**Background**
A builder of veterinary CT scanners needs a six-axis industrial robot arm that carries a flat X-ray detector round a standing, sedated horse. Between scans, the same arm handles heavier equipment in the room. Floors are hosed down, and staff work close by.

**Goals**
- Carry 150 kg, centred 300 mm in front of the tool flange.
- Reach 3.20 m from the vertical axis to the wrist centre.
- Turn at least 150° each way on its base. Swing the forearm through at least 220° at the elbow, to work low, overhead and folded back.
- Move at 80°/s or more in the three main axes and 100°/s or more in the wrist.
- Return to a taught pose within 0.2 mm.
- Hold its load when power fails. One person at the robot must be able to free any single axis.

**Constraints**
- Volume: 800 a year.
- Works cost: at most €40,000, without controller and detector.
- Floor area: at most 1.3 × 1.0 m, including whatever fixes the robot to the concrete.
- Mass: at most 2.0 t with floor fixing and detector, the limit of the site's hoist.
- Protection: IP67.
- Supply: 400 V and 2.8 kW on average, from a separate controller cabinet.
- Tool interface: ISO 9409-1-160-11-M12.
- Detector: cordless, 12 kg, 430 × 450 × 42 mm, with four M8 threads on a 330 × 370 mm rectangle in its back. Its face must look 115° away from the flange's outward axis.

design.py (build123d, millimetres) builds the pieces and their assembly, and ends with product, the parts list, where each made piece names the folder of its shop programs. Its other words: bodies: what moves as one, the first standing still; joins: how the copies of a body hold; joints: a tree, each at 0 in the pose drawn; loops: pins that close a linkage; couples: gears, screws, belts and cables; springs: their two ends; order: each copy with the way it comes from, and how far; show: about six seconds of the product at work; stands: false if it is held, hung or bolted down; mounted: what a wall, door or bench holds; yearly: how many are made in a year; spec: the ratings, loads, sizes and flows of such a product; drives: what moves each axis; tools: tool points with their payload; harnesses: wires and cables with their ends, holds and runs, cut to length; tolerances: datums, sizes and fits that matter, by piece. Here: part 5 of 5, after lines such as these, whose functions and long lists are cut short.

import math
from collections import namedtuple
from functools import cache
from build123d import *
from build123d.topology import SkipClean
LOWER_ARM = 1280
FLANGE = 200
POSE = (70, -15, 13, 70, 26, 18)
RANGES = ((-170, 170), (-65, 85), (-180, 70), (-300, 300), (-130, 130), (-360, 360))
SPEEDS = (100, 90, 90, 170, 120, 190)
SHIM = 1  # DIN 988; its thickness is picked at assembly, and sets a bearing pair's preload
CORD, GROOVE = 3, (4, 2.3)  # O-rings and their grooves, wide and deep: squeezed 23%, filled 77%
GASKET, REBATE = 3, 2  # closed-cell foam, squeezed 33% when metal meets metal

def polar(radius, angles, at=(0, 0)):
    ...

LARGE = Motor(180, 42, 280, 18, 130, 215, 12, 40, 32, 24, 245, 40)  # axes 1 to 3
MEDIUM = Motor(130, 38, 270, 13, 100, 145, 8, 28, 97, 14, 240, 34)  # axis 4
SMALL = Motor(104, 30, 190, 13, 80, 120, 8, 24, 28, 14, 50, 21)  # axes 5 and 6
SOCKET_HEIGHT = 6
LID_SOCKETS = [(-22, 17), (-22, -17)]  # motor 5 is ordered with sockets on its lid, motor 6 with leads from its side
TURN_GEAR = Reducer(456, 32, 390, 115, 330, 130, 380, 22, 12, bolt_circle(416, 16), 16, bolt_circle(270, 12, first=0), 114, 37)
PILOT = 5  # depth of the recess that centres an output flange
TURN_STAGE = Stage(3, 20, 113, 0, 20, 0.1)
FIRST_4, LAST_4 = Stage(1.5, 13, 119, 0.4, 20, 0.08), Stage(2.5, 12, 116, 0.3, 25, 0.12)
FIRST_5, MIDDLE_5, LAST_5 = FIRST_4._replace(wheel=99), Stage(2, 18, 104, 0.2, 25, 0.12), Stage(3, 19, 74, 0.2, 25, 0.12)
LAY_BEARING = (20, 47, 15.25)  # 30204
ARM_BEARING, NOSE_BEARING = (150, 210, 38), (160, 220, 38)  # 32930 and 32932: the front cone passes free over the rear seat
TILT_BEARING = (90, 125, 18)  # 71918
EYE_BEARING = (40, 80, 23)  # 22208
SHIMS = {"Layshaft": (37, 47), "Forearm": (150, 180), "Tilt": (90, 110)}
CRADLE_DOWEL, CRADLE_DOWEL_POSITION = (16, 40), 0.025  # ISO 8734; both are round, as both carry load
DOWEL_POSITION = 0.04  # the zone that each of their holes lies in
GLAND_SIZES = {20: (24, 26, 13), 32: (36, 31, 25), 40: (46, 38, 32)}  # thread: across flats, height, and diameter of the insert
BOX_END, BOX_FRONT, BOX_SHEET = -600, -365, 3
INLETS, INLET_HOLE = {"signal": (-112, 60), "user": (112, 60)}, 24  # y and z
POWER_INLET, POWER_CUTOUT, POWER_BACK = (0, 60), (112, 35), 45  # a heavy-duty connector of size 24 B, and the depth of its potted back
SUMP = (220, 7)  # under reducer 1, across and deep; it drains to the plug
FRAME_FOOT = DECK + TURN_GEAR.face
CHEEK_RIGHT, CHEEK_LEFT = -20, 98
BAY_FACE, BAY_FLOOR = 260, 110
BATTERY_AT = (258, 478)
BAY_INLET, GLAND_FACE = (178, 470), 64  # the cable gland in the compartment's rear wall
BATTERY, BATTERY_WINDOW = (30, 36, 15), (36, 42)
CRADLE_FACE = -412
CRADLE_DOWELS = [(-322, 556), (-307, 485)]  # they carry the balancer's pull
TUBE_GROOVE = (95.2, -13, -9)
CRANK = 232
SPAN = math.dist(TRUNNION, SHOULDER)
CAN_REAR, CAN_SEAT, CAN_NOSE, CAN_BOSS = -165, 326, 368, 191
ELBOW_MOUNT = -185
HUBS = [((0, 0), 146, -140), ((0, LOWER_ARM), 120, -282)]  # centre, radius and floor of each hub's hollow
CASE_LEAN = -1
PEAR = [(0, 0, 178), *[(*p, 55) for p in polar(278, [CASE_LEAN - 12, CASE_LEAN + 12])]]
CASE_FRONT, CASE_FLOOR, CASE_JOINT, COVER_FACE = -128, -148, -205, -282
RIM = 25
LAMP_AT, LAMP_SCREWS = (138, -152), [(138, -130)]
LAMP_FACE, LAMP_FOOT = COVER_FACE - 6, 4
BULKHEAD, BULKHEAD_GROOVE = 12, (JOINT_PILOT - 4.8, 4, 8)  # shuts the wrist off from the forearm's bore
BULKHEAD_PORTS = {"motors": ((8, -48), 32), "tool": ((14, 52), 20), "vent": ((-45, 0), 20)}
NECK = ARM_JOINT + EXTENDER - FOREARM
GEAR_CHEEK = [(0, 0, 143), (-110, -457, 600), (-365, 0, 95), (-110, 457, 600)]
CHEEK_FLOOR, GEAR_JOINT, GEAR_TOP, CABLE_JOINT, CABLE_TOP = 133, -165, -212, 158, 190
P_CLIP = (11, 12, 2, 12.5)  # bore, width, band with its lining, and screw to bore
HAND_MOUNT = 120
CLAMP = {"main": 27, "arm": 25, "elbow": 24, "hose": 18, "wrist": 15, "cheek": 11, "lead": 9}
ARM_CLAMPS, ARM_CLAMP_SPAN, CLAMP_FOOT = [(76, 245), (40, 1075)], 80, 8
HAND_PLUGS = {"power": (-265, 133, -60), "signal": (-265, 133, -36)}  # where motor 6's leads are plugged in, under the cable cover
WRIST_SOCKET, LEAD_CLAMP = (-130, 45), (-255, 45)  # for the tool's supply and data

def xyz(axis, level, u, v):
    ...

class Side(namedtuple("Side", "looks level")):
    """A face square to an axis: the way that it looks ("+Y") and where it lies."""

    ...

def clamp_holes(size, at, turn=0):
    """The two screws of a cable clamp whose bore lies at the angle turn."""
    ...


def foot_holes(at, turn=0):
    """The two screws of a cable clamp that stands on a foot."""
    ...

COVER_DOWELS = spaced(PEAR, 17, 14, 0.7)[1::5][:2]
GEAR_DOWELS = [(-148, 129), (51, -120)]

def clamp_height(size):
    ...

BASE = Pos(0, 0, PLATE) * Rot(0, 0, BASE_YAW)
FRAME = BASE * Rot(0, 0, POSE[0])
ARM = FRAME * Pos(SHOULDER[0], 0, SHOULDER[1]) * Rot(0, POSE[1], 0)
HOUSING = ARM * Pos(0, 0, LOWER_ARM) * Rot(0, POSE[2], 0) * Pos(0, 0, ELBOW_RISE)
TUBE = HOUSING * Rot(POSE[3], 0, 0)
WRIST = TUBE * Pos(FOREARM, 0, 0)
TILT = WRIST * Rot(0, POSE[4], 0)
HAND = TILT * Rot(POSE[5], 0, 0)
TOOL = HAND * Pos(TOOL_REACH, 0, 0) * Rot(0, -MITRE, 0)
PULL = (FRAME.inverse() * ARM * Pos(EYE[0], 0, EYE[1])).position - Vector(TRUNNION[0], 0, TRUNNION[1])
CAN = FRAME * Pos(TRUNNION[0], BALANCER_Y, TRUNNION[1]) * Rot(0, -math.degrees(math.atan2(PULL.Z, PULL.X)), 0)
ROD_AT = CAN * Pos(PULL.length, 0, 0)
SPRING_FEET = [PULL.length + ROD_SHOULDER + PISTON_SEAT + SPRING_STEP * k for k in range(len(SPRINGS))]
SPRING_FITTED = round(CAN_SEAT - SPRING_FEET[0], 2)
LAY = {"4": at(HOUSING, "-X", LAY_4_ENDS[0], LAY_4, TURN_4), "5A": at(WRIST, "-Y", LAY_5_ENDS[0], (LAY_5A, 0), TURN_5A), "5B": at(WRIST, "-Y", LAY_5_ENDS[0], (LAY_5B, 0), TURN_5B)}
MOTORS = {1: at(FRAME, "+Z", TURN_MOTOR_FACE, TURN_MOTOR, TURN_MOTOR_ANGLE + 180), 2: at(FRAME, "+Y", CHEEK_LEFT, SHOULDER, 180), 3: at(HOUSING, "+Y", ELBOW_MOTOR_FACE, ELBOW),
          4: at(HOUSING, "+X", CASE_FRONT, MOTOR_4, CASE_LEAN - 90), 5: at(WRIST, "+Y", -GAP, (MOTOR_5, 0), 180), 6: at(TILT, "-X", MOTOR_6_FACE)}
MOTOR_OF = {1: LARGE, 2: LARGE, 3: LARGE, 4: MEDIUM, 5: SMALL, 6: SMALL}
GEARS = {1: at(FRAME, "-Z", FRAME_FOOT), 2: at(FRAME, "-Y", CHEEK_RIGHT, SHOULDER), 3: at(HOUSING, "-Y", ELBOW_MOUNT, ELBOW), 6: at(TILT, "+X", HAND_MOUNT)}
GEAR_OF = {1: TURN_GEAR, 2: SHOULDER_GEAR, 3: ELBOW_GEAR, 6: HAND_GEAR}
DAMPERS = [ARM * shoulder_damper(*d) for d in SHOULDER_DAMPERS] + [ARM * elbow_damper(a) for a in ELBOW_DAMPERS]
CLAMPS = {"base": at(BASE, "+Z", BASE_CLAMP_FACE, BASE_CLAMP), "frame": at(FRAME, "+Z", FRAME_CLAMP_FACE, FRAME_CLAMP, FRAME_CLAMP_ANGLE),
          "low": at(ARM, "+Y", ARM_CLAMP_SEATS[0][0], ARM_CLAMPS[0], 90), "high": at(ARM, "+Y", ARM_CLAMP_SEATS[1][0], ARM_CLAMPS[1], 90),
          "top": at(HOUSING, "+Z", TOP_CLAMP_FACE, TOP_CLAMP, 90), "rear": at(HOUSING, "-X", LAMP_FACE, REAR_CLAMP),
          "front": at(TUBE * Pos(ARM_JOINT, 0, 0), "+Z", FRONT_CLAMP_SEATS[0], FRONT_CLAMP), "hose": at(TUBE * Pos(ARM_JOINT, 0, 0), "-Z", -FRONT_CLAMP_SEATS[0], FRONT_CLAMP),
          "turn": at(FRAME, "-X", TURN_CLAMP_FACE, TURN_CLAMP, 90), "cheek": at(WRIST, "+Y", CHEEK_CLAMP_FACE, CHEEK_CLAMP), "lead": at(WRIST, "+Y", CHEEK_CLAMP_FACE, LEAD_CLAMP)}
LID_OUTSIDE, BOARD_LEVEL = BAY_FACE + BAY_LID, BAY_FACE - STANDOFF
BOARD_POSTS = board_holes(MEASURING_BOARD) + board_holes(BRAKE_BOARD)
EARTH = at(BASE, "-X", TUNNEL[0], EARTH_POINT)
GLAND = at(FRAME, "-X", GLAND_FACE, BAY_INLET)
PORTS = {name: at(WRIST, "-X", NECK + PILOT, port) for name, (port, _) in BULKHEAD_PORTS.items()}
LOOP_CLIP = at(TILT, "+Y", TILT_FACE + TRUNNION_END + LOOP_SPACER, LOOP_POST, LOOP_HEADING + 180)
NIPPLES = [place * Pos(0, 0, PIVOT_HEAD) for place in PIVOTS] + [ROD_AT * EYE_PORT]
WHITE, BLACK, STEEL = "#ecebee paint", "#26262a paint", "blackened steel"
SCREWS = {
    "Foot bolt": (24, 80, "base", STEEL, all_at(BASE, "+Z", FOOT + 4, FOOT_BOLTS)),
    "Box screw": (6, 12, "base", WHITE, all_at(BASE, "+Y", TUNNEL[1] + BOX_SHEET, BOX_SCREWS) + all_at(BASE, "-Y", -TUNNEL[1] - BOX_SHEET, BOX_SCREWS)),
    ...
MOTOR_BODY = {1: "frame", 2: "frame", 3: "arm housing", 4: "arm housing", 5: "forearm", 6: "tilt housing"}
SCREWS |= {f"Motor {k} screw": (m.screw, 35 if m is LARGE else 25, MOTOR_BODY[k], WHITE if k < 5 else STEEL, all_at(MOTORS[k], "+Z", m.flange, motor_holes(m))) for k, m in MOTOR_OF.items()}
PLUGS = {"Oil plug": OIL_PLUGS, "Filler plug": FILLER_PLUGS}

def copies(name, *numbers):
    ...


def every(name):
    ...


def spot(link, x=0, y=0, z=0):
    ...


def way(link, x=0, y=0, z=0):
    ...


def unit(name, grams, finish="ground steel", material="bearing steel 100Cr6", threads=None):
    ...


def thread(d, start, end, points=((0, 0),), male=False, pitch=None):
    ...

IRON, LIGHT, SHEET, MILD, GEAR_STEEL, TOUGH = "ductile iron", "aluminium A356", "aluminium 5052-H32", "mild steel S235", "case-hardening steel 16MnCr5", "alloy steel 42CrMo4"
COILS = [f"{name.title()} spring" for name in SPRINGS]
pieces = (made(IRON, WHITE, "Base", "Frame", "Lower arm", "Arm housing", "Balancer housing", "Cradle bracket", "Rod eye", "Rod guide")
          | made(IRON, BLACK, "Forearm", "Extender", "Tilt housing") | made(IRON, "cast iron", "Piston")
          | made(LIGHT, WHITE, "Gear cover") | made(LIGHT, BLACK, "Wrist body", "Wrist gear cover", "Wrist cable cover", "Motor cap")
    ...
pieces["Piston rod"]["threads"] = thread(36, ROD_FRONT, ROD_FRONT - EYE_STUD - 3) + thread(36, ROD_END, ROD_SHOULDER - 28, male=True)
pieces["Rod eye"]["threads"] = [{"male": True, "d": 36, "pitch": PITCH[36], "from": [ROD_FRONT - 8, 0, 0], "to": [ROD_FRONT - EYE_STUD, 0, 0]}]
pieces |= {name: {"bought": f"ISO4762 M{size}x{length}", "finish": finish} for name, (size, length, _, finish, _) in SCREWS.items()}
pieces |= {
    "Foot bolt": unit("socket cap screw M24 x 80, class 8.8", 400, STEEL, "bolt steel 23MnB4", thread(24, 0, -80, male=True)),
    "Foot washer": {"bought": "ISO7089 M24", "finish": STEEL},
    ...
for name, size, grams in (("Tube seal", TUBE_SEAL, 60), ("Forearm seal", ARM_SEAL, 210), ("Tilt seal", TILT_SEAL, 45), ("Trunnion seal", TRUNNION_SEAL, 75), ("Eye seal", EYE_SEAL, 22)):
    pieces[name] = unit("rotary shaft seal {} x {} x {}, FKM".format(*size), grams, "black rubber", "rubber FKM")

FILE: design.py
for name, size, cables, grams in (("Cable gland", 40, 9, 150), ("Wrist gland", 32, 4, 82), ("Tool gland", 20, 2, 35)):
    pieces[name] = unit(f"brass cable gland M{size} x 1.5 with a {GLAND_SIZES[size][2]} mm sealing insert for {cables} cables, IP68", grams, "nickel-plated", "brass C360", thread(size, 0, -8, male=True))
for name, (bore, outside) in SHIMS.items():
    pieces[f"{name} shim"] = unit(f"shim ring {bore} x {outside} x {SHIM}, steel, DIN 988", round((outside ** 2 - bore ** 2) / 162), material="spring steel")
O_RINGS = ({f"{name} motor": m.spigot + 4 for name, m in (("Large", LARGE), ("Medium", MEDIUM), ("Small", SMALL))} | {f"Reducer {k}": g.spigot + 4 for k, g in GEAR_OF.items()}
           | {"Carrier": SUMP[0] + 10, "Tube": int(TUBE_GROOVE[0]), "Bulkhead": int(BULKHEAD_GROOVE[0])})
pieces |= {f"{name} O-ring": {"bought": f"ORING {bore}x{CORD}"} for name, bore in O_RINGS.items()}
for name, kind, size, grams in (("Layshaft", "tapered roller bearing ISO 355 2DB020", LAY_BEARING, 120), ("Forearm", "taper roller bearing 32930", ARM_BEARING, 3900),
                                ("Nose", "taper roller bearing 32932", NOSE_BEARING, 4100),
                                ("Tilt", "angular contact ball bearing 71918", TILT_BEARING, 570), ("Eye", "spherical roller bearing 22208", EYE_BEARING, 540)):
    for part, share in (("outer", 0.4), ("inner", 0.6)):
        pieces[f"{name} bearing {part} ring"] = unit("{}, {} x {} x {}".format(kind, *size), round(share * grams))
for name, size in (("Base", "main"), ("Turn", "main"), ("Frame", "arm"), ("Low arm", "arm"), ("High arm", "elbow"), ("Top", "elbow"), ("Rear", "wrist"), ("Forearm", "wrist"),
                   ("Hose", "hose"), ("Cheek", "cheek"), ("Lead", "lead")):
    kind, holes = (", on a tapped foot", thread(6, 0, CLAMP_FOOT, foot_holes((0, 0), 90))) if " arm" in name else (", tapped", thread(6, 0, 20, clamp_holes(size, (0, 0)))) if name in ("Forearm", "Hose") else ("", None)
    pieces[f"{name} clamp"] = unit(f"split block cable clamp, {CLAMP[size]} mm, rubber-lined{kind}", 4 * CLAMP[size], "black plastic", "aluminium 6061-T6", holes)
MOTOR_PARTS = {"case": (0.24, WHITE, LIGHT), "stator": (0.4, "copper", "electrical steel M270-35A"), "rotor": (0.22, "ground steel", "steel C45"),
               "bearing": (0.01, "ground steel", "bearing steel 100Cr6"), "brake": (0.1, STEEL, MILD), "resolver": (0.02, "zinc steel", "electrical steel M270-35A")}
for name, rating, grams in (("Large", "35 N m, 22 A, 3600 rpm", 27000), ("Medium", "14 N m, 7.5 A, 3000 rpm", 14000), ("Small", "7.2 N m, 5 A, 4000 rpm", 7000)):
    pieces |= {f"{name} motor {part}": unit(f"AC servo motor 400 V, {rating}, IP67, with 24 V spring brake and resolver", round(share * grams), finish, material) for part, (share, finish, material) in MOTOR_PARTS.items()}
GEAR_PARTS = {"case": (1, 0.27), "main bearing": (2, 0.02), "seal": (1, 0.002), "carrier": (1, 0.33), "disc": (2, 0.11), "crankshaft": (3, 0.025), "input gear": (1, 0.005)}
for (k, g), (torque, grams) in zip(GEAR_OF.items(), ((4900, 95000), (7000, 85000), (5000, 45000), (600, 8000))):
    for part, (_, share) in GEAR_PARTS.items():
        pieces[f"Reducer {k} {part}"] = unit(f"cycloidal reducer {torque} N m, ratio {g.ratio}, with main bearings", round(share * grams) + 8000 * (k == 1 and part == "input gear"),
                                             {"case": WHITE if k < 6 else STEEL, "seal": "black rubber"}.get(part, "ground steel"), "rubber FKM" if part == "seal" else TOUGH,
                                             thread(g.out_screw, g.face, g.face - 1.9 * g.out_screw, g.out_holes) if part == "carrier" else None)


def motor_part(axis, part):
    name, k = (("Large", axis), ("Medium", 1), ("Small", axis - 4))[(axis > 3) + (axis > 4)]
    return copies(f"{name} motor {part}", *((2 * k - 1, 2 * k) if part == "bearing" else (k,)))


def motor_fixed(*axes):
    return [c for axis in axes for part in MOTOR_PARTS if part != "rotor" for c in motor_part(axis, part)]


def gear_parts(k, *parts):
    return [c for part in parts or GEAR_PARTS for c in copies(f"Reducer {k} {part}", *range(1, GEAR_PARTS[part][0] + 1))]


def gear_case(k):
    return gear_parts(k, "case", "main bearing", "seal")


def gear_output(k):
    return gear_parts(k, "carrier", "disc", "crankshaft")


def one(*names):
    return [f"{name}-1" for name in names]


STANDOFFS, BLIND_NUTS = copies("Standoff", *range(1, len(BOARD_POSTS) + 1)), copies("Blind nut", 1, 2, 3, 4, 5)
TILT_DOWELS = copies("Tilt dowel", 1, 2, 3, 4)
bodies = {
    "base": one("Floor plate", "Base") + gear_output(1),
    "frame": one("Frame", "Cable tube", "Stop pin", "Stop pin screw", "Cradle bracket", "Bay lid", "Keypad", "Button guard", "Bay vent", "Battery hatch", "Battery", "Measuring board", "Brake board", "Turn clamp", "Frame clamp")
    + one("Tube O-ring", "Cable gland", "Bay gasket", "Hatch gasket") + copies("Pivot pin", 1, 2) + copies("Cradle dowel", 1, 2) + STANDOFFS + BLIND_NUTS + copies("Grease nipple", 1, 2) + motor_fixed(1, 2) + gear_case(1) + gear_case(2),
    "lower arm": one("Lower arm", "Eye pin", "Eye washer", "Eye bearing inner ring", "Low arm clamp", "High arm clamp") + copies("Eye sleeve", 1, 2) + copies("Damper", 1, 2, 3, 4)
    + copies("Damper sleeve", 1, 2, 3, 4) + gear_output(2) + gear_output(3),
    "arm housing": one("Arm housing", "Gear cover", "Cable mouth", "Lamp bracket", "Lamp", "Lamp lens", "Forearm seal", "Top clamp", "Rear clamp", "Hose pin") + ["Tube seal-2"] + one("Cover dowel", "Cover diamond pin")
    + one("Forearm bearing outer ring", "Nose bearing outer ring") + copies("Layshaft bearing outer ring", 1, 2) + one("Layshaft shim", "Pinion bearing") + motor_fixed(3, 4) + gear_case(3),
    "forearm": one("Forearm", "Forearm wheel", "Extender", "Wrist body", "Wrist gear cover", "Wrist cable cover", "Forearm clamp", "Cheek clamp", "Wrist socket")
    + copies("Forearm hatch", 1, 2) + ["Cover dowel-2", "Cover diamond pin-2"] + one("Forearm bearing inner ring", "Nose bearing inner ring", "Forearm shim") + copies("Layshaft shim", 2, 3) + copies("Drive pin", 1, 2)
    + copies("Layshaft bearing outer ring", 3, 4, 5, 6) + copies("Tilt bearing outer ring", 1, 2) + copies("Tilt seal", 1, 2) + motor_fixed(5)
    + copies("Forearm gasket", 1, 2) + copies("Joint dowel", 1, 2) + one("Trunnion seal", "Wrist gasket", "Hose clamp", "Lead clamp", "Wrist bulkhead", "Bulkhead O-ring", "Wrist gland", "Tool gland", "Wrist vent"),
    "tilt housing": one("Tilt housing", "Tilt wheel", "Tilt trunnion", "Tilt shim", "Motor cap", "Cap gasket", "Hand oil plug", "Loop spacer", "Loop clip") + TILT_DOWELS + copies("Tilt bearing inner ring", 1, 2) + motor_fixed(6) + gear_case(6),
    "hand": one("Tool disc", "Tool dowel", "Tool flange", "Tool tube", "Tool plate", "Back plate", "Detector") + copies("Tool gusset", 1, 2) + gear_output(6),
    "balancer": one("Balancer housing", "Balancer lid", "Balancer cap", "Rod guide", "Rod wiper", *COILS) + copies("Rod bush", 1, 2) + copies("Pivot bush", 1, 2),
    "balancer rod": one("Piston rod", "Piston", "Piston nut", "Rod eye", "Eye ring", "Eye bearing outer ring") + copies("Eye seal", 1, 2) + ["Grease nipple-3"],
    "centre gear": ["Reducer 1 input gear-1"],
    "layshaft 4": one("Layshaft 4", "First wheel 4", "Key") + copies("Layshaft bearing inner ring", 1, 2),
    "layshaft 5A": one("Layshaft 5A", "First wheel 5") + ["Key-2"] + copies("Layshaft bearing inner ring", 3, 4),
    "layshaft 5B": one("Layshaft 5B", "Middle wheel 5") + ["Key-3"] + copies("Layshaft bearing inner ring", 5, 6),
}
PINION_OF = {1: "Turn pinion-1", 2: "Reducer 2 input gear-1", 3: "Reducer 3 input gear-1", 4: "Forearm pinion-1", 5: "Wrist pinion-1", 6: "Reducer 6 input gear-1"}
bodies |= {f"rotor {k}": motor_part(k, "rotor") + [pinion_copy] for k, pinion_copy in PINION_OF.items()}
for name, (_, _, body, _, _) in SCREWS.items():
    bodies[body] += every(name)
for k, body in MOTOR_BODY.items():
    bodies[body] += motor_part(k, "O-ring") + one(f"Reducer {k} O-ring") * (k in GEARS)
for name, places in PLUGS.items():
    for k, (body, _) in enumerate(places, 1):
        bodies[body].append(f"{name}-{k}")


def hinge(name, parent, child, place, axis=(0, 0, 1), **more):
    return {"name": name, "type": "hinge", "on": parent, "moves": child, "at": spot(place), "axis": way(place, *axis), **more}


def stroke(lean):
    """The balancer's length from trunnion to eye with the lower arm at an angle."""
    return math.sqrt(SPAN ** 2 + CRANK ** 2 - 2 * SPAN * CRANK * math.cos(math.radians(lean)))


X, Y, Z = (1, 0, 0), (0, 1, 0), (0, 0, 1)
CHAIN = ["base", "frame", "lower arm", "arm housing", "forearm", "tilt housing", "hand"]
AXES = [(BASE * Pos(0, 0, FRAME_FOOT), Z), (ARM * Pos(0, CHEEK_RIGHT, 0), Y), (ARM * Pos(0, ELBOW_MOUNT, LOWER_ARM), Y), (HOUSING, X), (WRIST, Y), (TILT * Pos(HAND_MOUNT, 0, 0), X)]
joints = [hinge(f"axis {k + 1}", CHAIN[k], CHAIN[k + 1], *AXES[k], range=[end - POSE[k] for end in RANGES[k]]) for k in range(6)] + [
    hinge("balancer swing", "frame", "balancer", CAN, Y),
    {"name": "balancer stroke", "type": "slide", "on": "balancer", "moves": "balancer rod", "at": spot(CAN, CAN_NOSE), "axis": way(CAN, *X),
     "range": [round(stroke(0) - PULL.length - 0.5, 1), round(stroke(RANGES[1][1]) - PULL.length + 0.5, 1)]},
    hinge("centre gear", "frame", "centre gear", AXES[0][0]),
    hinge("layshaft 4", "arm housing", "layshaft 4", LAY["4"], (0, 0, -1)),
    hinge("layshaft 5A", "forearm", "layshaft 5A", LAY["5A"], (0, 0, -1)),
    hinge("layshaft 5B", "forearm", "layshaft 5B", LAY["5B"], (0, 0, -1)),
    *[hinge(f"rotor {k}", MOTOR_BODY[k], f"rotor {k}", place) for k, place in MOTORS.items()],
]


def spur(follows, drive, stage, pinion_copy, wheel_copy):
    return {"follows": follows, "drive": drive, "ratio": -stage.wheel / stage.pinion, "between": [pinion_copy, wheel_copy]}


couples = [
    {"follows": "centre gear", "drive": "axis 1", "ratio": -TURN_GEAR.ratio, "between": ["Reducer 1 input gear-1", "Reducer 1 crankshaft-1"], "unit": True},
    spur("rotor 1", "centre gear", TURN_STAGE, "Turn pinion-1", "Reducer 1 input gear-1"),
    *[{"follows": f"rotor {k}", "drive": f"axis {k}", "ratio": sense * GEAR_OF[k].ratio, "between": [PINION_OF[k], f"Reducer {k} crankshaft-1"], "unit": True} for k, sense in ((2, 1), (3, -1), (6, -1))],
    spur("layshaft 4", "axis 4", LAST_4, "Layshaft 4-1", "Forearm wheel-1"),
    spur("rotor 4", "layshaft 4", FIRST_4, PINION_OF[4], "First wheel 4-1"),
    spur("layshaft 5B", "axis 5", LAST_5, "Layshaft 5B-1", "Tilt wheel-1"),
    spur("layshaft 5A", "layshaft 5B", MIDDLE_5, "Layshaft 5A-1", "Middle wheel 5-1"),
    spur("rotor 5", "layshaft 5A", FIRST_5, PINION_OF[5], "First wheel 5-1"),
]
# motor torque x ratio x efficiency, or the reducer's rating where that is lower; peak: 2.5 times as much
# With the rated load 300 mm before the flange, axis 3 holds up to 4830 N m, and the balancer leaves axis 2 with 6000 N m at the worst lean.
TORQUES = (4900, 6500, 5000, 1170, 1150, 600)
drives = [{"joint": f"axis {k}", "by": motor_part(k, "stator") + motor_part(k, "rotor"), "rated": rated, "peak": 2.5 * rated, "speed": speed, "brake": True}
          for k, (rated, speed) in enumerate(zip(TORQUES, SPEEDS), 1)]

PRESSED = [
    ("Tube seal-1", "Base-1"), ("Tube seal-2", "Gear cover-1"), ("Tool dowel-1", "Tool disc-1"), ("Hose pin-1", "Cable mouth-1"), ("Forearm seal-1", "Arm housing-1"),
    ("Pivot pin-1", "Frame-1"), ("Pivot pin-2", "Cradle bracket-1"), ("Eye bearing outer ring-1", "Rod eye-1"), ("Eye bearing inner ring-1", "Eye pin-1"),
    ("Eye pin-1", "Lower arm-1"), ("Eye ring-1", "Rod eye-1"), ("Eye seal-1", "Eye ring-1"), ("Eye seal-2", "Rod eye-1"),
    ("First wheel 4-1", "Layshaft 4-1"), ("First wheel 5-1", "Layshaft 5A-1"), ("Middle wheel 5-1", "Layshaft 5B-1"),
    *[(pinion_copy, motor_part(k, "rotor")[0]) for k, pinion_copy in PINION_OF.items()],
    *[(f"{name}-{k}", f"{seat}-1") for k in (1, 2) for name, seat in (("Rod bush", "Rod guide"), ("Pivot bush", "Balancer housing"), ("Joint dowel", "Extender"),
                                                                      ("Tilt bearing outer ring", "Wrist body"), ("Tilt seal", "Wrist body"))],
    *[(f"{name} bearing {part} ring-1", f"{seat}-1") for name in ("Forearm", "Nose") for part, seat in (("outer", "Arm housing"), ("inner", "Forearm"))],
    ("Trunnion seal-1", "Wrist body-1"), ("Pinion bearing-1", "Gear cover-1"), ("Rod wiper-1", "Rod guide-1"), ("Round guide pin-1", "Floor plate-1"), ("Flat guide pin-1", "Floor plate-1"),
    *[(f"Cover {pin}-{k}", seat) for k, seat in enumerate(one("Arm housing", "Wrist body"), 1) for pin in ("dowel", "diamond pin")],
    *[(name, "Bay lid-1") for name in STANDOFFS + BLIND_NUTS], *[(name, "Frame-1") for name in copies("Cradle dowel", 1, 2)],
    *[(name, "Forearm wheel-1") for name in copies("Drive pin", 1, 2)], *[(name, seat) for name in TILT_DOWELS for seat in one("Tilt wheel", "Tilt housing")],
    ("Tilt bearing inner ring-1", "Tilt wheel-1"), ("Tilt bearing inner ring-2", "Tilt trunnion-1"),
    *[(f"Layshaft bearing outer ring-{k}", f"{seat}-1") for k, seat in enumerate(["Arm housing", "Gear cover"] + 2 * ["Wrist body", "Wrist gear cover"], 1)],
    *[(f"Layshaft bearing inner ring-{k}", f"Layshaft {shaft}-1") for k, shaft in enumerate(("4", "4", "5A", "5A", "5B", "5B"), 1)],
]
WELDED = [("Tool tube-1", "Tool flange-1"), ("Tool plate-1", "Tool tube-1"), ("Back plate-1", "Tool plate-1"), *[(f"Tool gusset-{k}", f"{plate}-1") for k in (1, 2) for plate in ("Tool plate", "Back plate")]]
GLUED = [
    ("Cable mouth-1", "Gear cover-1"),  # retaining compound
    ("Keypad-1", "Bay lid-1"), ("Bay gasket-1", "Frame-1"), ("Hatch gasket-1", "Battery hatch-1"),  # self-adhesive backs
    ("Battery-1", "Battery hatch-1"),  # a self-adhesive hook-and-loop pad, from which the battery pulls off
    # screwed joints of the gear cases and the balancer, with flange sealant that seals them and carries nothing
    ("Gear cover-1", "Arm housing-1"), ("Wrist gear cover-1", "Wrist body-1"), ("Forearm wheel-1", "Forearm-1"), ("Tilt wheel-1", "Tilt housing-1"),
    ("Balancer lid-1", "Balancer housing-1"), ("Balancer cap-1", "Balancer lid-1"), ("Rod guide-1", "Balancer housing-1"),
]


def put(names, link=None, side=Z, travel=100):
    """A step of the order: the copies come in from a side of a link."""
    names = [names] if isinstance(names, str) else names
    return {"put": names} | ({"from": way(link, *side), "travel": travel} if link else {})


def screw_in(*names, beyond=2):
    """One step for the screws of each name that point the same way."""
    steps = {}
    for name in names:
        for copy_name, place in zip(every(name), SCREWS[name][4]):
            steps.setdefault((name, *(round(c, 2) for c in way(place, *Z))), put([], place, Z, SCREWS[name][1] + beyond))["put"].append(copy_name)
    return list(steps.values())


def from_the_side(names, places, centre, lift, reach=600):
    """Steps for copies that come in toward an axis, and then down along it."""
    steps = []
    for name, place in zip(names, places):
        up = Vector(way(place, *Z))
        out = place.position - centre.position
        steps.append({"put": [name], "path": [[round(c, 3) for c in move] for move in (up * lift, (out - up * out.dot(up)).normalized() * reach)]})
    return steps


def screw_round(name, centre, lift, reach=600):
    return from_the_side(every(name), SCREWS[name][4], centre, lift, reach)

def fit_motor(axis, travel):
    """The motor's maker shrinks the pinion into the bare rotor, which stands on an anvil, and builds the motor round it; here that is one step"""
    rotor = {"group": f"rotor {axis}", "steps": [put(motor_part(axis, "rotor")), put(PINION_OF[axis], MOTORS[axis], DOWN, 50)]}
    return [{"group": f"motor {axis}", "steps": [rotor, put([f"@rotor {axis}", *motor_fixed(axis)]), put(motor_part(axis, "O-ring"), MOTORS[axis], DOWN, 120)]},
            put(f"@motor {axis}", MOTORS[axis], Z, travel), *screw_in(f"Motor {axis} screw", beyond=MOTOR_OF[axis].length)]


def fit_reducer(axis, travel):
    """It comes whole from its maker; only reducer 1 brings its input gear in place."""
    parts = gear_parts(axis) if axis == 1 else gear_case(axis) + gear_output(axis)
    return [{"group": f"reducer {axis}", "steps": [put(parts), put(f"Reducer {axis} O-ring-1", GEARS[axis], DOWN, 80)]}, put(f"@reducer {axis}", GEARS[axis], Z, travel), *screw_in(f"Reducer {axis} screw")]


def cups(name, *numbers):
    """A taper roller bearing comes apart, and each ring is pressed onto its own seat."""
    return copies(f"{name} bearing outer ring", *numbers)


def cone(name, k):
    return copies(f"{name} bearing inner ring", k)


def bearing(name, k):
    return cups(name, k) + cone(name, k)


def build_layshaft(name, k, wheel, side):
    return {"group": f"layshaft {name}", "steps": [put(f"Layshaft {name}-1"), put(f"Key-{k}", LAY[name], X, 20), put(wheel, LAY[name], side, 60),
                                                   put(cone("Layshaft", 2 * k - 1), LAY[name], DOWN, 25), put(cone("Layshaft", 2 * k), LAY[name], Z, 25)]}


def oil_plugs(*numbers, name="Oil plug"):
    return [put(f"{name}-{k}", PLUGS[name][k - 1][1], Z, 20) for k in numbers]


BACK, RIGHT, DOWN = (-1, 0, 0), (0, -1, 0), (0, 0, -1)
order = [
    put("Floor plate-1"), put(one("Round guide pin", "Flat guide pin"), BASE, Z, 25),
    {"group": "turntable", "steps": [
        put("Frame-1"), *fit_reducer(1, 120), put("Carrier O-ring-1", FRAME, DOWN, 10), put("Stop pin-1", FRAME, DOWN, 60), put("Stop pin screw-1", FRAME, X, 25),
        {"group": "base", "steps": [put("Base-1"), put("Tube seal-1", BASE, Z, 120), put("Earth washer-1", BASE, BACK, 10), *screw_in("Earth screw"), *oil_plugs(1, 2)]},
        put("@base", BASE, DOWN, 150), *screw_in("Carrier 1 screw")]},
    put("@turntable", BASE, Z, 100), *from_the_side(copies("Foot washer", *range(1, 9)), SCREWS["Foot bolt"][4], BASE, 20), *screw_round("Foot bolt", BASE, 90),
    {"group": "cable tube", "steps": [put("Cable tube-1"), put("Tube O-ring-1", FRAME, DOWN, 250)]},
    put("@cable tube", FRAME, Z, 270), *screw_in("Cable tube screw"), put("Cable gland-1", FRAME, BACK, 15), *fit_motor(1, 100),
    *fit_reducer(2, 170), *oil_plugs(3, 4, 5), *oil_plugs(1, 2, name="Filler plug"), *fit_motor(2, 180),
    {"group": "lower arm", "steps": [
        put("Lower arm-1"), *[put(f"{name}-{k}", place, Z, 30) for k, place in enumerate(DAMPERS, 1) for name in ("Damper", "Damper sleeve")], *screw_in("Damper screw")]},
    put("@lower arm", FRAME, RIGHT, 120), *screw_in("Carrier 2 screw"),
    {"group": "upper arm", "steps": [
        {"group": "forearm", "steps": [put("Forearm-1"), put("Forearm seal-1", HOUSING, BACK, 440), put(cone("Nose", 1), HOUSING, BACK, 420)]},
        put("Arm housing-1"), put(cups("Nose", 1), HOUSING, X, 70), put(cups("Forearm", 1) + cups("Layshaft", 1), HOUSING, BACK, 80), put("@forearm", HOUSING, X, 450),
        put(cone("Forearm", 1), HOUSING, BACK, 80), put("Forearm shim-1", HOUSING, BACK, 40), build_layshaft("4", 1, "First wheel 4-1", Z),
        {"group": "gears 4", "steps": [put("Forearm wheel-1"), put(copies("Drive pin", 1, 2), HOUSING, X, 20), put("@layshaft 4", HOUSING, (0, *polar(1, [CASE_LEAN])[0]), 110)]},
        put("@gears 4", HOUSING, BACK, 80), *screw_in("Forearm wheel screw"),
        {"group": "gear cover", "steps": [put("Gear cover-1"), put(["Tube seal-2", "Pinion bearing-1", "Layshaft shim-1"], HOUSING, X, 70), put(cups("Layshaft", 2), HOUSING, X, 70),
                                          put("Cable mouth-1", HOUSING, BACK, 30), put("Hose pin-1", HOUSING, BACK, 20), *oil_plugs(3, name="Filler plug")]},
        put(one("Cover dowel", "Cover diamond pin"), HOUSING, BACK, 60), put("@gear cover", HOUSING, BACK, 90), *screw_in("Gear cover screw"), *fit_motor(4, 150),
        *fit_reducer(3, 110), *oil_plugs(6), *fit_motor(3, 90),
        put("Lamp bracket-1", HOUSING, BACK, 30), *screw_in("Lamp bracket screw"), put(one("Lamp", "Lamp lens"), HOUSING, BACK, 30), *screw_in("Lamp screw")]},
    put("@upper arm", HOUSING, Y, 120), *screw_in("Carrier 3 screw"),
    {"group": "extender", "steps": [put("Extender-1"), put("Joint dowel-1", TUBE, BACK, 20), put("Joint dowel-2", TUBE, X, 20)]},
    put("@extender", TUBE, X, 40), *screw_round("Extender screw", TUBE, 55, 300),
    {"group": "connector box", "steps": [put("Connector box-1"), put(["Power socket-1", *copies("Signal socket", 1, 2)], BASE, BACK, 50), *screw_in("Power socket screw"),
                                         put(copies("Signal socket nut", 1, 2), BASE, X, 30)]},
    put("@connector box", BASE, BACK, 50), *screw_in("Box screw"),
    # The harness goes in with its clamps round it while the arm's front end is open, and only then are they screwed down.
    put("Base clamp-1", BASE, Z, 200), put("Turn clamp-1", FRAME, BACK, 40), put("Frame clamp-1", FRAME, Z, 60),
    *[{"put": [name], "path": [way(ARM, 0, 10, 0), way(ARM, hub[0] - x, 0, hub[1] - z), way(ARM, 0, -150, 0)]} for name, (x, z), (hub, _, _) in zip(one("Low arm clamp", "High arm clamp"), ARM_CLAMPS, HUBS)],
    put("Top clamp-1", HOUSING, Z, 50), put("Rear clamp-1", HOUSING, BACK, 30),
    *[{"put": [name], "path": [way(TUBE, 0, 0, lift), way(TUBE, 150, 0, 0)]} for name, lift in (("Hose clamp-1", -40), ("Forearm clamp-1", 40))],
    *screw_in(*[f"{name} clamp screw" for name in ("Base", "Turn", "Frame", "Arm", "Top", "Rear", "Front")]),
    {"group": "bulkhead", "steps": [put("Wrist bulkhead-1"), put("Bulkhead O-ring-1", TUBE, X, 15), put(one("Wrist gland", "Tool gland", "Wrist vent"), TUBE, BACK, 15)]},
    put("@bulkhead", TUBE, X, 50),
    {"group": "wrist", "steps": [
        put("Wrist body-1"), *screw_in("Blanking screw"),
        put("Tilt seal-1", WRIST, RIGHT, 70), put("Tilt seal-2", WRIST, Y, 70), put(cups("Layshaft", 3, 5), WRIST, RIGHT, 60),
        {"group": "tilt unit", "steps": [
            put("Tilt housing-1"), *fit_reducer(6, 90), *fit_motor(6, 190), put("Hand oil plug-1", TILT, Z, 15),
            put("Cap gasket-1", TILT, BACK, 90), put("Motor cap-1", TILT, BACK, 90), *screw_in("Motor cap screw"), put("Tool disc-1", TILT, X, 30), *screw_in("Tool disc screw")]},
        # Each tilt bearing is pressed onto its journal first; with the cheeks warmed by 50 K, its outer ring then slides into its seat.
        {"group": "trunnion", "steps": [put("Tilt trunnion-1"), put("Tilt shim-1", WRIST, RIGHT, 45), put(bearing("Tilt", 2), WRIST, RIGHT, 45)]},
        {"group": "tilt wheel", "steps": [put("Tilt wheel-1"), put(bearing("Tilt", 1), WRIST, Y, 45)]},
        put("@tilt unit", WRIST, X, 330), put("@trunnion", WRIST, Y, 80), *screw_in("Trunnion screw"), put("Trunnion seal-1", WRIST, Y, 40),
        *[put(name, WRIST, Y, 50) for name in one("Loop spacer", "Loop clip", "Cheek clamp")], *screw_in("Loop clip screw", "Cheek clamp screw"),
        build_layshaft("5A", 2, "First wheel 5-1", DOWN), build_layshaft("5B", 3, "Middle wheel 5-1", Z),
        {"group": "gears 5", "steps": [put("@layshaft 5A"), put("@layshaft 5B", WRIST, X, 70)]},
        put("@tilt wheel", WRIST, RIGHT, 80), *screw_in("Tilt wheel screw"), put(TILT_DOWELS, WRIST, RIGHT, 90), put("@gears 5", WRIST, RIGHT, 90),
        {"group": "wrist cover", "steps": [put("Wrist gear cover-1"), put(copies("Layshaft shim", 2, 3), WRIST, Y, 50), put(cups("Layshaft", 4, 6), WRIST, Y, 50)]},
        put(["Cover dowel-2", "Cover diamond pin-2"], WRIST, RIGHT, 60), put("@wrist cover", WRIST, RIGHT, 60), *screw_in("Wrist cover screw"), *oil_plugs(7, 8), *fit_motor(5, 330)]},
    put("@wrist", TUBE, X, 40), *screw_round("Wrist screw", TUBE, 60, 300), put("Lead clamp-1", WRIST, Y, 50), *screw_in("Lead clamp screw"),
    # A press holds the piston against the springs until the eye is on, and again while the eye pin goes in; the springs are shown at their fitted length
    {"group": "balancer", "steps": [
        put("Balancer housing-1"), put("Pivot bush-1", CAN, RIGHT, 30), put("Pivot bush-2", CAN, Y, 30),
        {"group": "guide", "steps": [put("Rod guide-1"), put("Rod bush-1", CAN, BACK, 50), put("Rod bush-2", CAN, X, 55), put("Rod wiper-1", CAN, X, 15)]},
        put("@guide", CAN, X, 180), *screw_in("Guide screw"),
        put(one(*COILS), CAN, BACK, 520),
        {"group": "piston", "steps": [put("Piston rod-1"), put("Piston-1", CAN, BACK, 70), put("Piston nut-1", CAN, BACK, 40)]}, put("@piston", CAN, BACK, 600),
        {"group": "eye", "steps": [put("Rod eye-1"), put(bearing("Eye", 1), CAN, RIGHT, 40), put("Eye ring-1", CAN, RIGHT, 20), put("Eye seal-1", CAN, RIGHT, 20), put("Eye seal-2", CAN, Y, 20),
                                   put("Eye sleeve-1", CAN, RIGHT, 20), put("Eye sleeve-2", CAN, Y, 20), put("Grease nipple-3", NIPPLES[2], Z, 10)]}, put("@eye", CAN, X, 60),
        put("Balancer lid-1", CAN, BACK, 40), *screw_in("Balancer lid screw"), put("Balancer cap-1", CAN, BACK, 30), *screw_in("Balancer cap screw")]},
    put("@balancer", CAN, BACK, 650), put(copies("Cradle dowel", 1, 2), FRAME, RIGHT, 30), put("Cradle bracket-1", FRAME, RIGHT, 50), *screw_in("Cradle screw"),
    put("Pivot pin-1", FRAME, Y, 110), put("Pivot pin-2", FRAME, RIGHT, 110), *screw_in("Pivot screw"), *[put(f"Grease nipple-{k}", NIPPLES[k - 1], Z, 10) for k in (1, 2)],
    put("Eye pin-1", FRAME, RIGHT, 110), *screw_in("Eye pin screw"),
    *[{"put": [name], "path": [way(FRAME, 0, lift, 0), way(FRAME, -90, 0, 200), way(FRAME, -600, 0, 0)]} for name, lift in (("Eye washer-1", 6), ("Eye washer screw-1", 18))],
    {"group": "detector", "steps": [
        put("Tool flange-1"), put("Tool tube-1", HAND, X, 30), put("Tool plate-1", TOOL, X, 30), put("Back plate-1", TOOL, Z, 30), put(copies("Tool gusset", 1, 2), TOOL, BACK, 30),
        put("Detector-1", TOOL, Z, 60), *screw_in("Detector screw")]},
    put("Tool dowel-1", HAND, X, 20), put("@detector", HAND, X, 30), *screw_round("Tool screw", HAND, 35, 50),
    {"group": "bay lid", "steps": [
        put("Bay lid-1"), put(STANDOFFS, FRAME, Y, 16), put(BLIND_NUTS, FRAME, RIGHT, 12), put("Bay vent-1", FRAME, Y, 15),
        put("Keypad-1", FRAME, Y, 15), put("Button guard-1", FRAME, Y, 15), *screw_in("Guard screw"),
        put(one("Measuring board", "Brake board"), FRAME, RIGHT, 20), *screw_in("Board screw"),
        {"group": "battery", "steps": [put("Battery hatch-1"), put(one("Hatch gasket", "Battery"), FRAME, RIGHT, 10)]}, put("@battery", FRAME, Y, 30), *screw_in("Battery hatch screw")]},
    put("Bay gasket-1", FRAME, Y, 10), put("@bay lid", FRAME, Y, 45), *screw_in("Bay lid screw"),
    # The ways through base, lower arm and forearm are open and drain; only whole jackets and potted sockets lie in them. The wrist and the board compartment are sealed.
    put("Box lid-1", BASE, Z, 20), *screw_in("Box lid screw"),
    *[put(f"Forearm {name}-{k}", TUBE, side, 20) for k, side in ((1, RIGHT), (2, Y)) for name in ("gasket", "hatch")], *screw_in("Hatch screw"),
    {"group": "cable cover", "steps": [put("Wrist cable cover-1"), put("Wrist socket-1", WRIST, Y, 30)]},
    put("Wrist gasket-1", WRIST, Y, 40), put("@cable cover", WRIST, Y, 40), *screw_in("Cable cover screw"),
]


# ======== wiring


def motor_nets(axis):
    return ["EXC_P", "EXC_N", f"SIN{axis}_P", f"SIN{axis}_N", f"COS{axis}_P", f"COS{axis}_N", f"BRK{axis}", "0V", "CHASSIS"]


LINK_NETS = [f"BRK{axis}" for axis in MOTORS] + 4 * ["0V"]
SERIAL_NETS = ["+24V", "GND", "RS485A", "RS485B", "CHASSIS"]
BRAKE_NETS = ["+24VB", "RUN", "0V"]
BRAKE_AMPS = {1: 1.0, 2: 1.0, 3: 1.0, 4: 0.6, 5: 0.5, 6: 0.5}
# Supplies, all from the controller cabinet, whose stop circuit cuts the drives and RUN:
#   U V W of each axis: its servo drive, 400 V; MOTOR_AMPS at the axis's rated torque, 2.5 times as much at its peak; power socket, one screened cable to each motor, with PE.
#   PE: to the base by a wire and screw of its own, and to each motor's case, which earths the casting that it is screwed to.
#   RUN: 24 V 5 A while the motors are on; lifts the six brakes through the brake board's diodes and fuses, and lights the lamp.
#   +24VB: 24 V 5 A, always on; lifts one brake, through two transistors in series, while its button is held. Both come from the power socket by the brake supply cable.
#   +24V: 24 V 0.5 A for the measuring board, with RS-485, from the first signal socket; VBAT: 7.2 V from the battery keeps the turn counters.
#   Resolver and brake of each motor: one screened signal cable from J1 to J6 of the measuring board, whose ninth pin takes the screen to the frame (CHASSIS).
#   Tool: 24 V 1.7 A and data, by two screened cables from the second signal socket to the wrist socket.
#   A lead from there to the detector would limit axes 5 and 6, so the detector is a cordless one
# A brake loses 1.2 V at most on its way from the power socket: 0.25 in the supply cable, 0.45 in diode and fuse, 0.25 on the boards and 0.25 in its own two cores.
# Every cable keeps its jacket and screen from plug to plug, where the screen ends on the shell; all are torsion cables with wrapped screens and 600 V jackets.
# They hang loose side by side through axis 1, and twist there by less than 200 degrees a metre.
# With all six motors at their rated current, the bundle gives off 25 W a metre and warms by 30 K, which its PTFE cores bear.
# Motor 6's leads cross axis 5 in a spiral of two turns, which winds and unwinds without twist.
MOTOR_AMPS = {1: 19, 2: 22, 3: 18, 4: 7.5, 5: 5, 6: 5}
POWER_CABLE = {LARGE: (4, "M23"), MEDIUM: (1, "M17"), SMALL: (0.75, "M17")}  # mm2 and plug
SIGNAL_PLUG = "M17 12"
PHASES = ("black", "brown", "grey", "green-yellow")
# from the power socket, pin by pin: far end, mm2, nets, colours and amps
FEEDS = [(f"power {k}", POWER_CABLE[m][0], [f"U{k}", f"V{k}", f"W{k}", f"PE{k}"], PHASES, 3 * [MOTOR_AMPS[k]] + [0]) for k, m in MOTOR_OF.items()]
FEEDS += [("brake supply", 1.25, BRAKE_NETS, ("red", "orange", "blue"), 3 * [sum(BRAKE_AMPS.values())])]
COLOURS = ("white", "brown", "green", "yellow", "grey", "pink", "red", "blue")


def motor_plug(axis, by, side):
    m, place = MOTOR_OF[axis], MOTORS[axis]
    plug_end = {"on": motor_part(axis, "case")[0], "by": by, "at": spot(place, m.square / 2 + SOCKET_HEIGHT, side * m.socket_gap / 2, m.socket_at), "out": way(place, *X)}
    if axis == 5:  # angled plugs, in the open window of the cable cheek
        plug_end |= {"at": spot(place, *LID_SOCKETS[side < 0], m.length + SOCKET_HEIGHT), "out": way(place, *Z), "exit": way(place, *X), "after": every("Wrist screw")[-1], "fitted_in_place": True}
    return plug_end


def hand_plug(name, out, mates):
    return {"body": "forearm", "by": POWER_CABLE[SMALL][1] if name == "power" else SIGNAL_PLUG, "at": spot(WRIST, *HAND_PLUGS[name]), "out": way(WRIST, *out), "mates": mates,
            "after": every("Wrist screw")[-1], "keyed": "axis number on a sleeve"}


def inlet(point, depth, copy_name, by):
    return {"on": "Connector box-1", "drawn": copy_name, "by": by, "at": spot(BASE, BOX_END + depth, *point), "out": way(BASE, *X), "fitted_in_place": True}


def in_gland(place, size, copy_name):
    return {"by": copy_name} | breakout(place, (0, 0, GLAND_SIZES[size][1] - 9), DOWN)


def clamped(name, size, copy_name):
    return {"by": copy_name, "at": spot(CLAMPS[name], 0, 0, clamp_height(size)), "along": way(CLAMPS[name], *X)}


def breakout(link, point, along):
    return {"at": spot(link, *point), "along": way(link, *along)}


def led(link, *points):
    return [spot(link, *p) for p in points]


def tied(*via):
    return {"via": list(via), "cover": "ties"}


def cable(kind, start, end, nets, colours, amps, pins=(1, 1)):
    """pins: the first one at each end."""
    return {"kind": kind, "from": start, "to": end, "cores": [[net, str(pins[0] + k), str(pins[1] + k), colour, load] for k, (net, colour, load) in enumerate(zip(nets, colours, amps))]}


def signal_cable(axis, start, end, mm2=0.75, d=6.5):
    """Three thin pairs for the resolver, and a heavy one for the brake."""
    colours = (*COLOURS[:6], *[f"{colour} {mm2} mm2" for colour in COLOURS[6:]], "screen")
    return cable(f"6x0.14 + 2x{mm2} screened twisted-pair robot cable", start, end, motor_nets(axis), colours, 6 * [0.03] + 2 * [BRAKE_AMPS[axis]] + [0]) | {"d": d}


manipulator = {
    "name": "Manipulator",
    "after": "Forearm clamp-1",
    "ends": {
        "power": inlet(POWER_INLET, POWER_BACK, "Power socket-1", "heavy-duty 31") | {"amps": 40}, "serial": inlet(INLETS["signal"], 22, "Signal socket-1", "M23"),
        "user": inlet(INLETS["user"], 22, "Signal socket-2", "M23") | {"keyed": "its insert is turned to another key position"},
        **{f"power {k}": motor_plug(k, POWER_CABLE[m][1], 1) for k, m in MOTOR_OF.items() if k < 6},
        **{f"signal {k}": motor_plug(k, SIGNAL_PLUG, -1) | {"keyed": "axis number on a sleeve"} for k in MOTORS if k < 6},
        **{f"{name} 6": hand_plug(name, BACK, f"Hand leads.{name} plug") | {"fitted_in_place": True} for name in HAND_PLUGS},
        **{f"board {k}": {"board": "Measuring board-1", "ref": f"J{k}", "keyed": "axis number on a sleeve"} for k in MOTORS},
        "board link": {"board": "Measuring board-1", "ref": "J8"}, "brake supply": {"board": "Brake board-1", "ref": "J1"}, "lamp supply": {"board": "Brake board-1", "ref": "J3"},
        "lamp": {"on": "Lamp-1", "by": "lead", "at": spot(HOUSING, LAMP_FACE - 13, LAMP_AT[0] - 22, LAMP_AT[1]), "out": way(HOUSING, *RIGHT)},
        "earth": {"on": "Earth screw-1", "by": "ring M6", "at": spot(EARTH, 0, 0, 0.7), "out": way(BASE, *Y), "row": way(EARTH, *Z)},
        "tool": {"on": "Wrist cable cover-1", "drawn": "Wrist socket-1", "by": "M12 8", "at": spot(WRIST, *xyz("Y", CABLE_TOP - 6, *WRIST_SOCKET)), "out": way(WRIST, *RIGHT), "fitted_in_place": True},
    },
    "holds": {
        "base": clamped("base", "main", "Base clamp-1"), "frame": clamped("frame", "arm", "Frame clamp-1"), "low": clamped("low", "arm", "Low arm clamp-1"),
        "high": clamped("high", "elbow", "High arm clamp-1"), "top": clamped("top", "elbow", "Top clamp-1"), "rear": clamped("rear", "wrist", "Rear clamp-1"),
        "front": clamped("front", "wrist", "Forearm clamp-1"), "turn": clamped("turn", "main", "Turn clamp-1"),
        "mouth": {"tie": "Hose pin-1"} | breakout(HOUSING, (COVER_FACE - 25, -36, -17), (1, 0.1, 0.05)),
        "hose": clamped("hose", "hose", "Hose clamp-1"), "lead": clamped("lead", "lead", "Lead clamp-1") | {"after": "Lead clamp-1"},
        "gland": in_gland(GLAND, 40, "Cable gland-1"),
        "wrist gland": in_gland(PORTS["motors"], 32, "Wrist gland-1") | {"after": "@bulkhead"}, "tool gland": in_gland(PORTS["tool"], 20, "Tool gland-1") | {"after": "@bulkhead"},
        "bay": breakout(FRAME, (105, *BAY_INLET), X), "upper": breakout(HOUSING, (230, 195, -20), DOWN), "wrist": breakout(WRIST, (NECK + PILOT + BULKHEAD, *BULKHEAD_PORTS["motors"][0]), X),
    },
    "runs": [
        ["power", 140, "base"], ["serial", 210, "base"], ["user", 210, "base"], ["power", 245, "earth"],
        ["base", 870, *led(BASE, (-160, 0, 38), (-45, 0, 80), (0, 0, 190)), *led(FRAME, (18, 3, 370)), "turn"],
        *[{"via": ["turn", length, end], "cover": "white sleeve"} for end, length in (("power 1", 145), ("signal 1", 170))],
        *[{"via": ["turn", 540, *led(FRAME, (45, 50, 630), (35, 200, z - 70), (80, 325, z)), end], "cover": "white sleeve"} for end, z in (("power 2", 800), ("signal 2", 760))],
        {"via": ["turn", 375, *led(FRAME, (38, 30, 605), (0, 85, 595), (-28, 140, 525), (-5, *BAY_INLET)), "gland"], "cover": "white sleeve"}, ["gland", 70, "bay"],
        *[["bay", length, end] for end, length in zip([f"board {k}" for k in MOTORS] + ["board link", "brake supply", "lamp supply"], (145, 170, 200, 160, 180, 210, 145, 95, 110))],
        tied("turn", 360, *led(FRAME, (38, 0, 612), (-5, -45, 620), (20, -95, 550), (70, -118, 515)), "frame"),
        tied("frame", 885, *led(FRAME, (170, -340, 500), (260, -460, 600)), *led(ARM, (20, -410, -30), (55, -325, 110)), "low", 870, "high"),
        {"via": ["high", 930, *led(ARM, (35, -350, 1200), (30, -420, 1330)), *led(HOUSING, (130, -380, 60), (205, -200, 170)), "top"], "cover": "twisted"},
        tied("top", 330, *led(HOUSING, (215, 130, 130)), "upper"),
        *[["upper", length, *led(HOUSING, (235, 175, z + 50)), end] for end, z, length in (("power 3", -220, 260), ("signal 3", -180, 240))],
        *[["upper", 320, *led(HOUSING, (215, 230, -150), (155, y, -190)), end] for end, y in (("power 4", 275), ("signal 4", 243))],
        tied("upper", 765, *led(HOUSING, (190, 225, -190), (60, 230, -230), (-120, 232, -215), (-260, 215, -200)), "rear"),
        ["rear", 180, *led(HOUSING, (-303, 75, -200), (-303, 50, -176)), "lamp"],
        ["rear", 1760, *led(HOUSING, (-335, 10, -170), (-375, -5, -80), (-335, 5, -15), (-230, 15, -10)), *led(TUBE, (150, 0, -18), (600, 0, -20)), "front", 87, "wrist gland", 34, "wrist"],
        *[["wrist", length, *led(WRIST, (-465, 36, z / 2 - 28), (-420, 88, z - 6), (-370, 122, z)), end] for end, z, length in (("power 5", 17, 250), ("signal 5", -17, 235))],
        *[["wrist", length, *led(WRIST, (-455, 40, z), (-415, 88, z), (-365, 122, z - 5)), end] for end, z, length in (("power 6", -47, 250), ("signal 6", -35, 250))],
        {"via": ["low", 1745, *led(ARM, (45, -270, 550), (25, -205, 770), (15, -140, 860), (-90, -20, 960)), *led(HOUSING, (-300, -10, -360), (-400, -45, -130), (-365, -35, -30)), "mouth"], "cover": "conduit 13"},
        {"via": ["mouth", 1290, *led(HOUSING, (-200, -20, -5)), *led(TUBE, (600, 0, 20)), "hose"], "cover": "conduit 13"},
        ["hose", 95, "tool gland", 340, *led(WRIST, (-460, 40, 48), (-410, 100, 45), (-340, 128, 45)), "lead", 180, *led(WRIST, (-195, 128, 20), (-145, 135, 35)), "tool"],
    ],
    "wires": [["PE", "power.31", "earth.1", "4 mm2 green-yellow"]],
    "cables": [
        *[cable(f"{len(cores[0])}x{mm2} screened PTFE robot cable", "power", far, *cores, (4 * k + 1, 1)) for k, (far, mm2, *cores) in enumerate(FEEDS)],
        cable("2x0.5 screened PTFE robot cable", "user", "tool", ("+24VD", "0VD"), COLOURS[6:], (1.7, 1.7)),
        *[signal_cable(k, f"board {k}", f"signal {k}") for k in MOTORS],
        cable("4x0.14 screened twisted-pair robot cable", "serial", "board link", SERIAL_NETS, (*COLOURS[:4], "screen"), (0.5, 0.5, 0.02, 0.02, 0)),
        cable("2x0.25 robot cable", "lamp supply", "lamp", ("LAMP", "0V"), COLOURS, (0.05, 0.05)),
        cable("4x0.14 screened twisted-pair robot cable", "user", "tool", ("TX+", "TX-", "RX+", "RX-", "SCREEN"), (*COLOURS[:4], "screen"), 4 * [0.02] + [0], (3, 3)),
    ],
}
SPIRAL = [xyz("Y", 174 - k, *polar(66 + 0.7 * k, [-POSE[4] - 45 * k])[0]) for k in range(1, 18)]
hand_leads = {
    "name": "Hand leads", "after": "Cheek clamp-1",
    "ends": {"power": motor_plug(6, "lead", 1), "signal": motor_plug(6, "lead", -1), **{f"{name} plug": hand_plug(name, X, f"Manipulator.{name} 6") for name in HAND_PLUGS}},
    "holds": {"clip": {"by": "Loop clip-1"} | breakout(LOOP_CLIP, (0, P_CLIP[3], P_CLIP[0] / 2 + P_CLIP[2]), BACK), "cheek": clamped("cheek", "cheek", "Cheek clamp-1")},
    "runs": [
        *[[name, length, *led(TILT, (-10, 125, -6), (-3, 160, 8), (24, 172, 23)), "clip"] for name, length in zip(HAND_PLUGS, (180, 165))],
        tied("clip", 1120, *led(WRIST, *SPIRAL), "cheek"),
        *[["cheek", length, f"{name} plug"] for name, length in zip(HAND_PLUGS, (66, 74))],
    ],
    "cables": [cable("4x0.75 PTFE robot cable", "power plug", "power", *FEEDS[5][2:]), signal_cable(6, "signal plug", "signal", 0.34, 5.6)],
}
brake_link = {
    "name": "Brake link", "after": "Brake board-1", "ends": {"brakes": {"board": "Brake board-1", "ref": "J2"}, "measuring": {"board": "Measuring board-1", "ref": "J7"}},
    "runs": [["brakes", 70, "measuring"]],
    "wires": [[net, f"brakes.{k}", f"measuring.{k}", "AWG22 " + ("blue" if net == "0V" else "red"), BRAKE_AMPS.get(k, 1.2)] for k, net in enumerate(LINK_NETS, 1)],
}


def battery_plug(out, mates):
    """The pair hangs behind the hatch, and comes out through its window with the battery."""
    return {"body": "frame", "by": "JST SM 2", "at": spot(FRAME, BATTERY_AT[0], BAY_FACE - 40, BATTERY_AT[1] + 10), "out": way(FRAME, *out), "row": way(FRAME, *X), "mates": mates, "after": "@battery"}


battery_lead = {
    "name": "Battery lead", "after": "@battery",
    "ends": {"pack": {"on": "Battery-1", "by": "lead", "at": spot(FRAME, BATTERY_AT[0], LID_OUTSIDE + REBATE - BATTERY[2], BATTERY_AT[1] - 10), "out": way(FRAME, *RIGHT)},
             "plug": battery_plug(DOWN, "Battery link.socket")},
    "runs": [["pack", 80, "plug"]],
    "wires": [["VBAT", "pack.1", "plug.1", "AWG24 red", 0.05], ["GND", "pack.2", "plug.2", "AWG24 black", 0.05]],
}
battery_link = {
    "name": "Battery link", "after": "Measuring board-1",
    "ends": {"socket": battery_plug(Z, "Battery lead.plug"), "board": {"board": "Measuring board-1", "ref": "J9"}},
    "holds": {"lid": {"by": "tape", "on": "Bay lid-1"} | breakout(FRAME, (BATTERY_AT[0] + 24, BAY_FACE - 2, BATTERY_AT[1] + 55), Z)},
    "runs": [["socket", 100, "lid", 60, "board"]],
    "wires": [["VBAT", "socket.1", "board.1", "AWG24 red", 0.05], ["GND", "socket.2", "board.2", "AWG24 black", 0.05]],
}
harnesses = [manipulator, hand_leads, brake_link, battery_lead, battery_link]

SCAN = [(33, -21, 49, 76, 114, -31), (53, -25, 52, 101, 69, -29), (68, -8, 39, 141, 37, -58), (71, 13, 18, 200, 32, -107), (67, 32, -8, 241, 43, -143)]


def doweled(joint, on_face, dowels, zone=DOWEL_POSITION):
    """A joint face and its two pin holes as the datums of a piece."""
    holes = [[round(c, 3) for c in joint.point(p, -5)] for p in dowels]
    return {"general": "ISO 2768-mK", "datums": [list(joint.point(on_face)), *holes], "features": [{"at": hole, "size": "H7", "position": zone} for hole in holes]}


CASE_RIM, CHEEK_RIM, CRADLE_MIDDLE = (RIM - 4 - PEAR[0][2], 0), (GEAR_CHEEK[0][2] - 12, 0), [(a + b) / 2 for a, b in zip(*CRADLE_DOWELS)]
tolerances = {
    "Arm housing": doweled(Side("-X", CASE_JOINT), CASE_RIM, COVER_DOWELS), "Gear cover": doweled(Side("+X", CASE_JOINT), CASE_RIM, COVER_DOWELS),
    "Wrist body": doweled(Side("-Y", GEAR_JOINT), CHEEK_RIM, GEAR_DOWELS), "Wrist gear cover": doweled(Side("+Y", GEAR_JOINT), CHEEK_RIM, GEAR_DOWELS),
    **{name: doweled(Side(looks, CRADLE_FACE), CRADLE_MIDDLE, CRADLE_DOWELS, CRADLE_DOWEL_POSITION) for name, looks in (("Frame", "-Y"), ("Cradle bracket", "+Y"))},
    "together": [["Tilt housing", "Tilt wheel"]],  # the reamer's last pass goes through the wheel's four dowel holes, once it is screwed on
}

product = {
    "name": "Six-axis industrial robot, 150 kg at 3.20 m, with an X-ray detector",
    "yearly": 800,
    "pieces": pieces,
    "bodies": bodies,
    "joins": [[a, b, "press"] for a, b in PRESSED] + [[a, b, "weld"] for a, b in WELDED] + [[a, b, "glue"] for a, b in GLUED],
    "joints": joints,
    "loops": [{"between": ["balancer rod", "lower arm"], "at": spot(ROD_AT), "axis": way(ROD_AT, *Y)}],
    "couples": couples,
    "drives": drives,
    "springs": [{"copy": name, "from": ["balancer rod", spot(CAN, foot)], "to": ["balancer", spot(CAN, foot + SPRING_FITTED)]} for name, foot in zip(one(*COILS), SPRING_FEET)],
    # With the detector turned toward the forearm, the controller keeps axis 5 within 105 degrees; the bare robot has its whole range.
    "tools": [{"on": "Tool disc-1", "at": spot(HAND, FLANGE), "payload_kg": 150}],  # the detector and its bracket count toward it
    "harnesses": harnesses,
    "order": order,
    "tolerances": tolerances,
    "show": [{"move": {f"axis {k + 1}": angle - POSE[k] for k, angle in enumerate(pose)}, "seconds": 0.9 if pose in SCAN[1:] else 1.6, "steady": pose in SCAN[1:]} for pose in [*SCAN, POSE]],
    "stands": False,
    "mounted": ["Floor plate-1"],
    "spec": {"grams": 1280000 + 383000 + 24000, "volts": 400, "watts": 2800, "ip": 67, "loads": [{"on": "Tool disc-1", "newtons": 1472}]},  # grams: robot, floor plate, detector with bracket
}
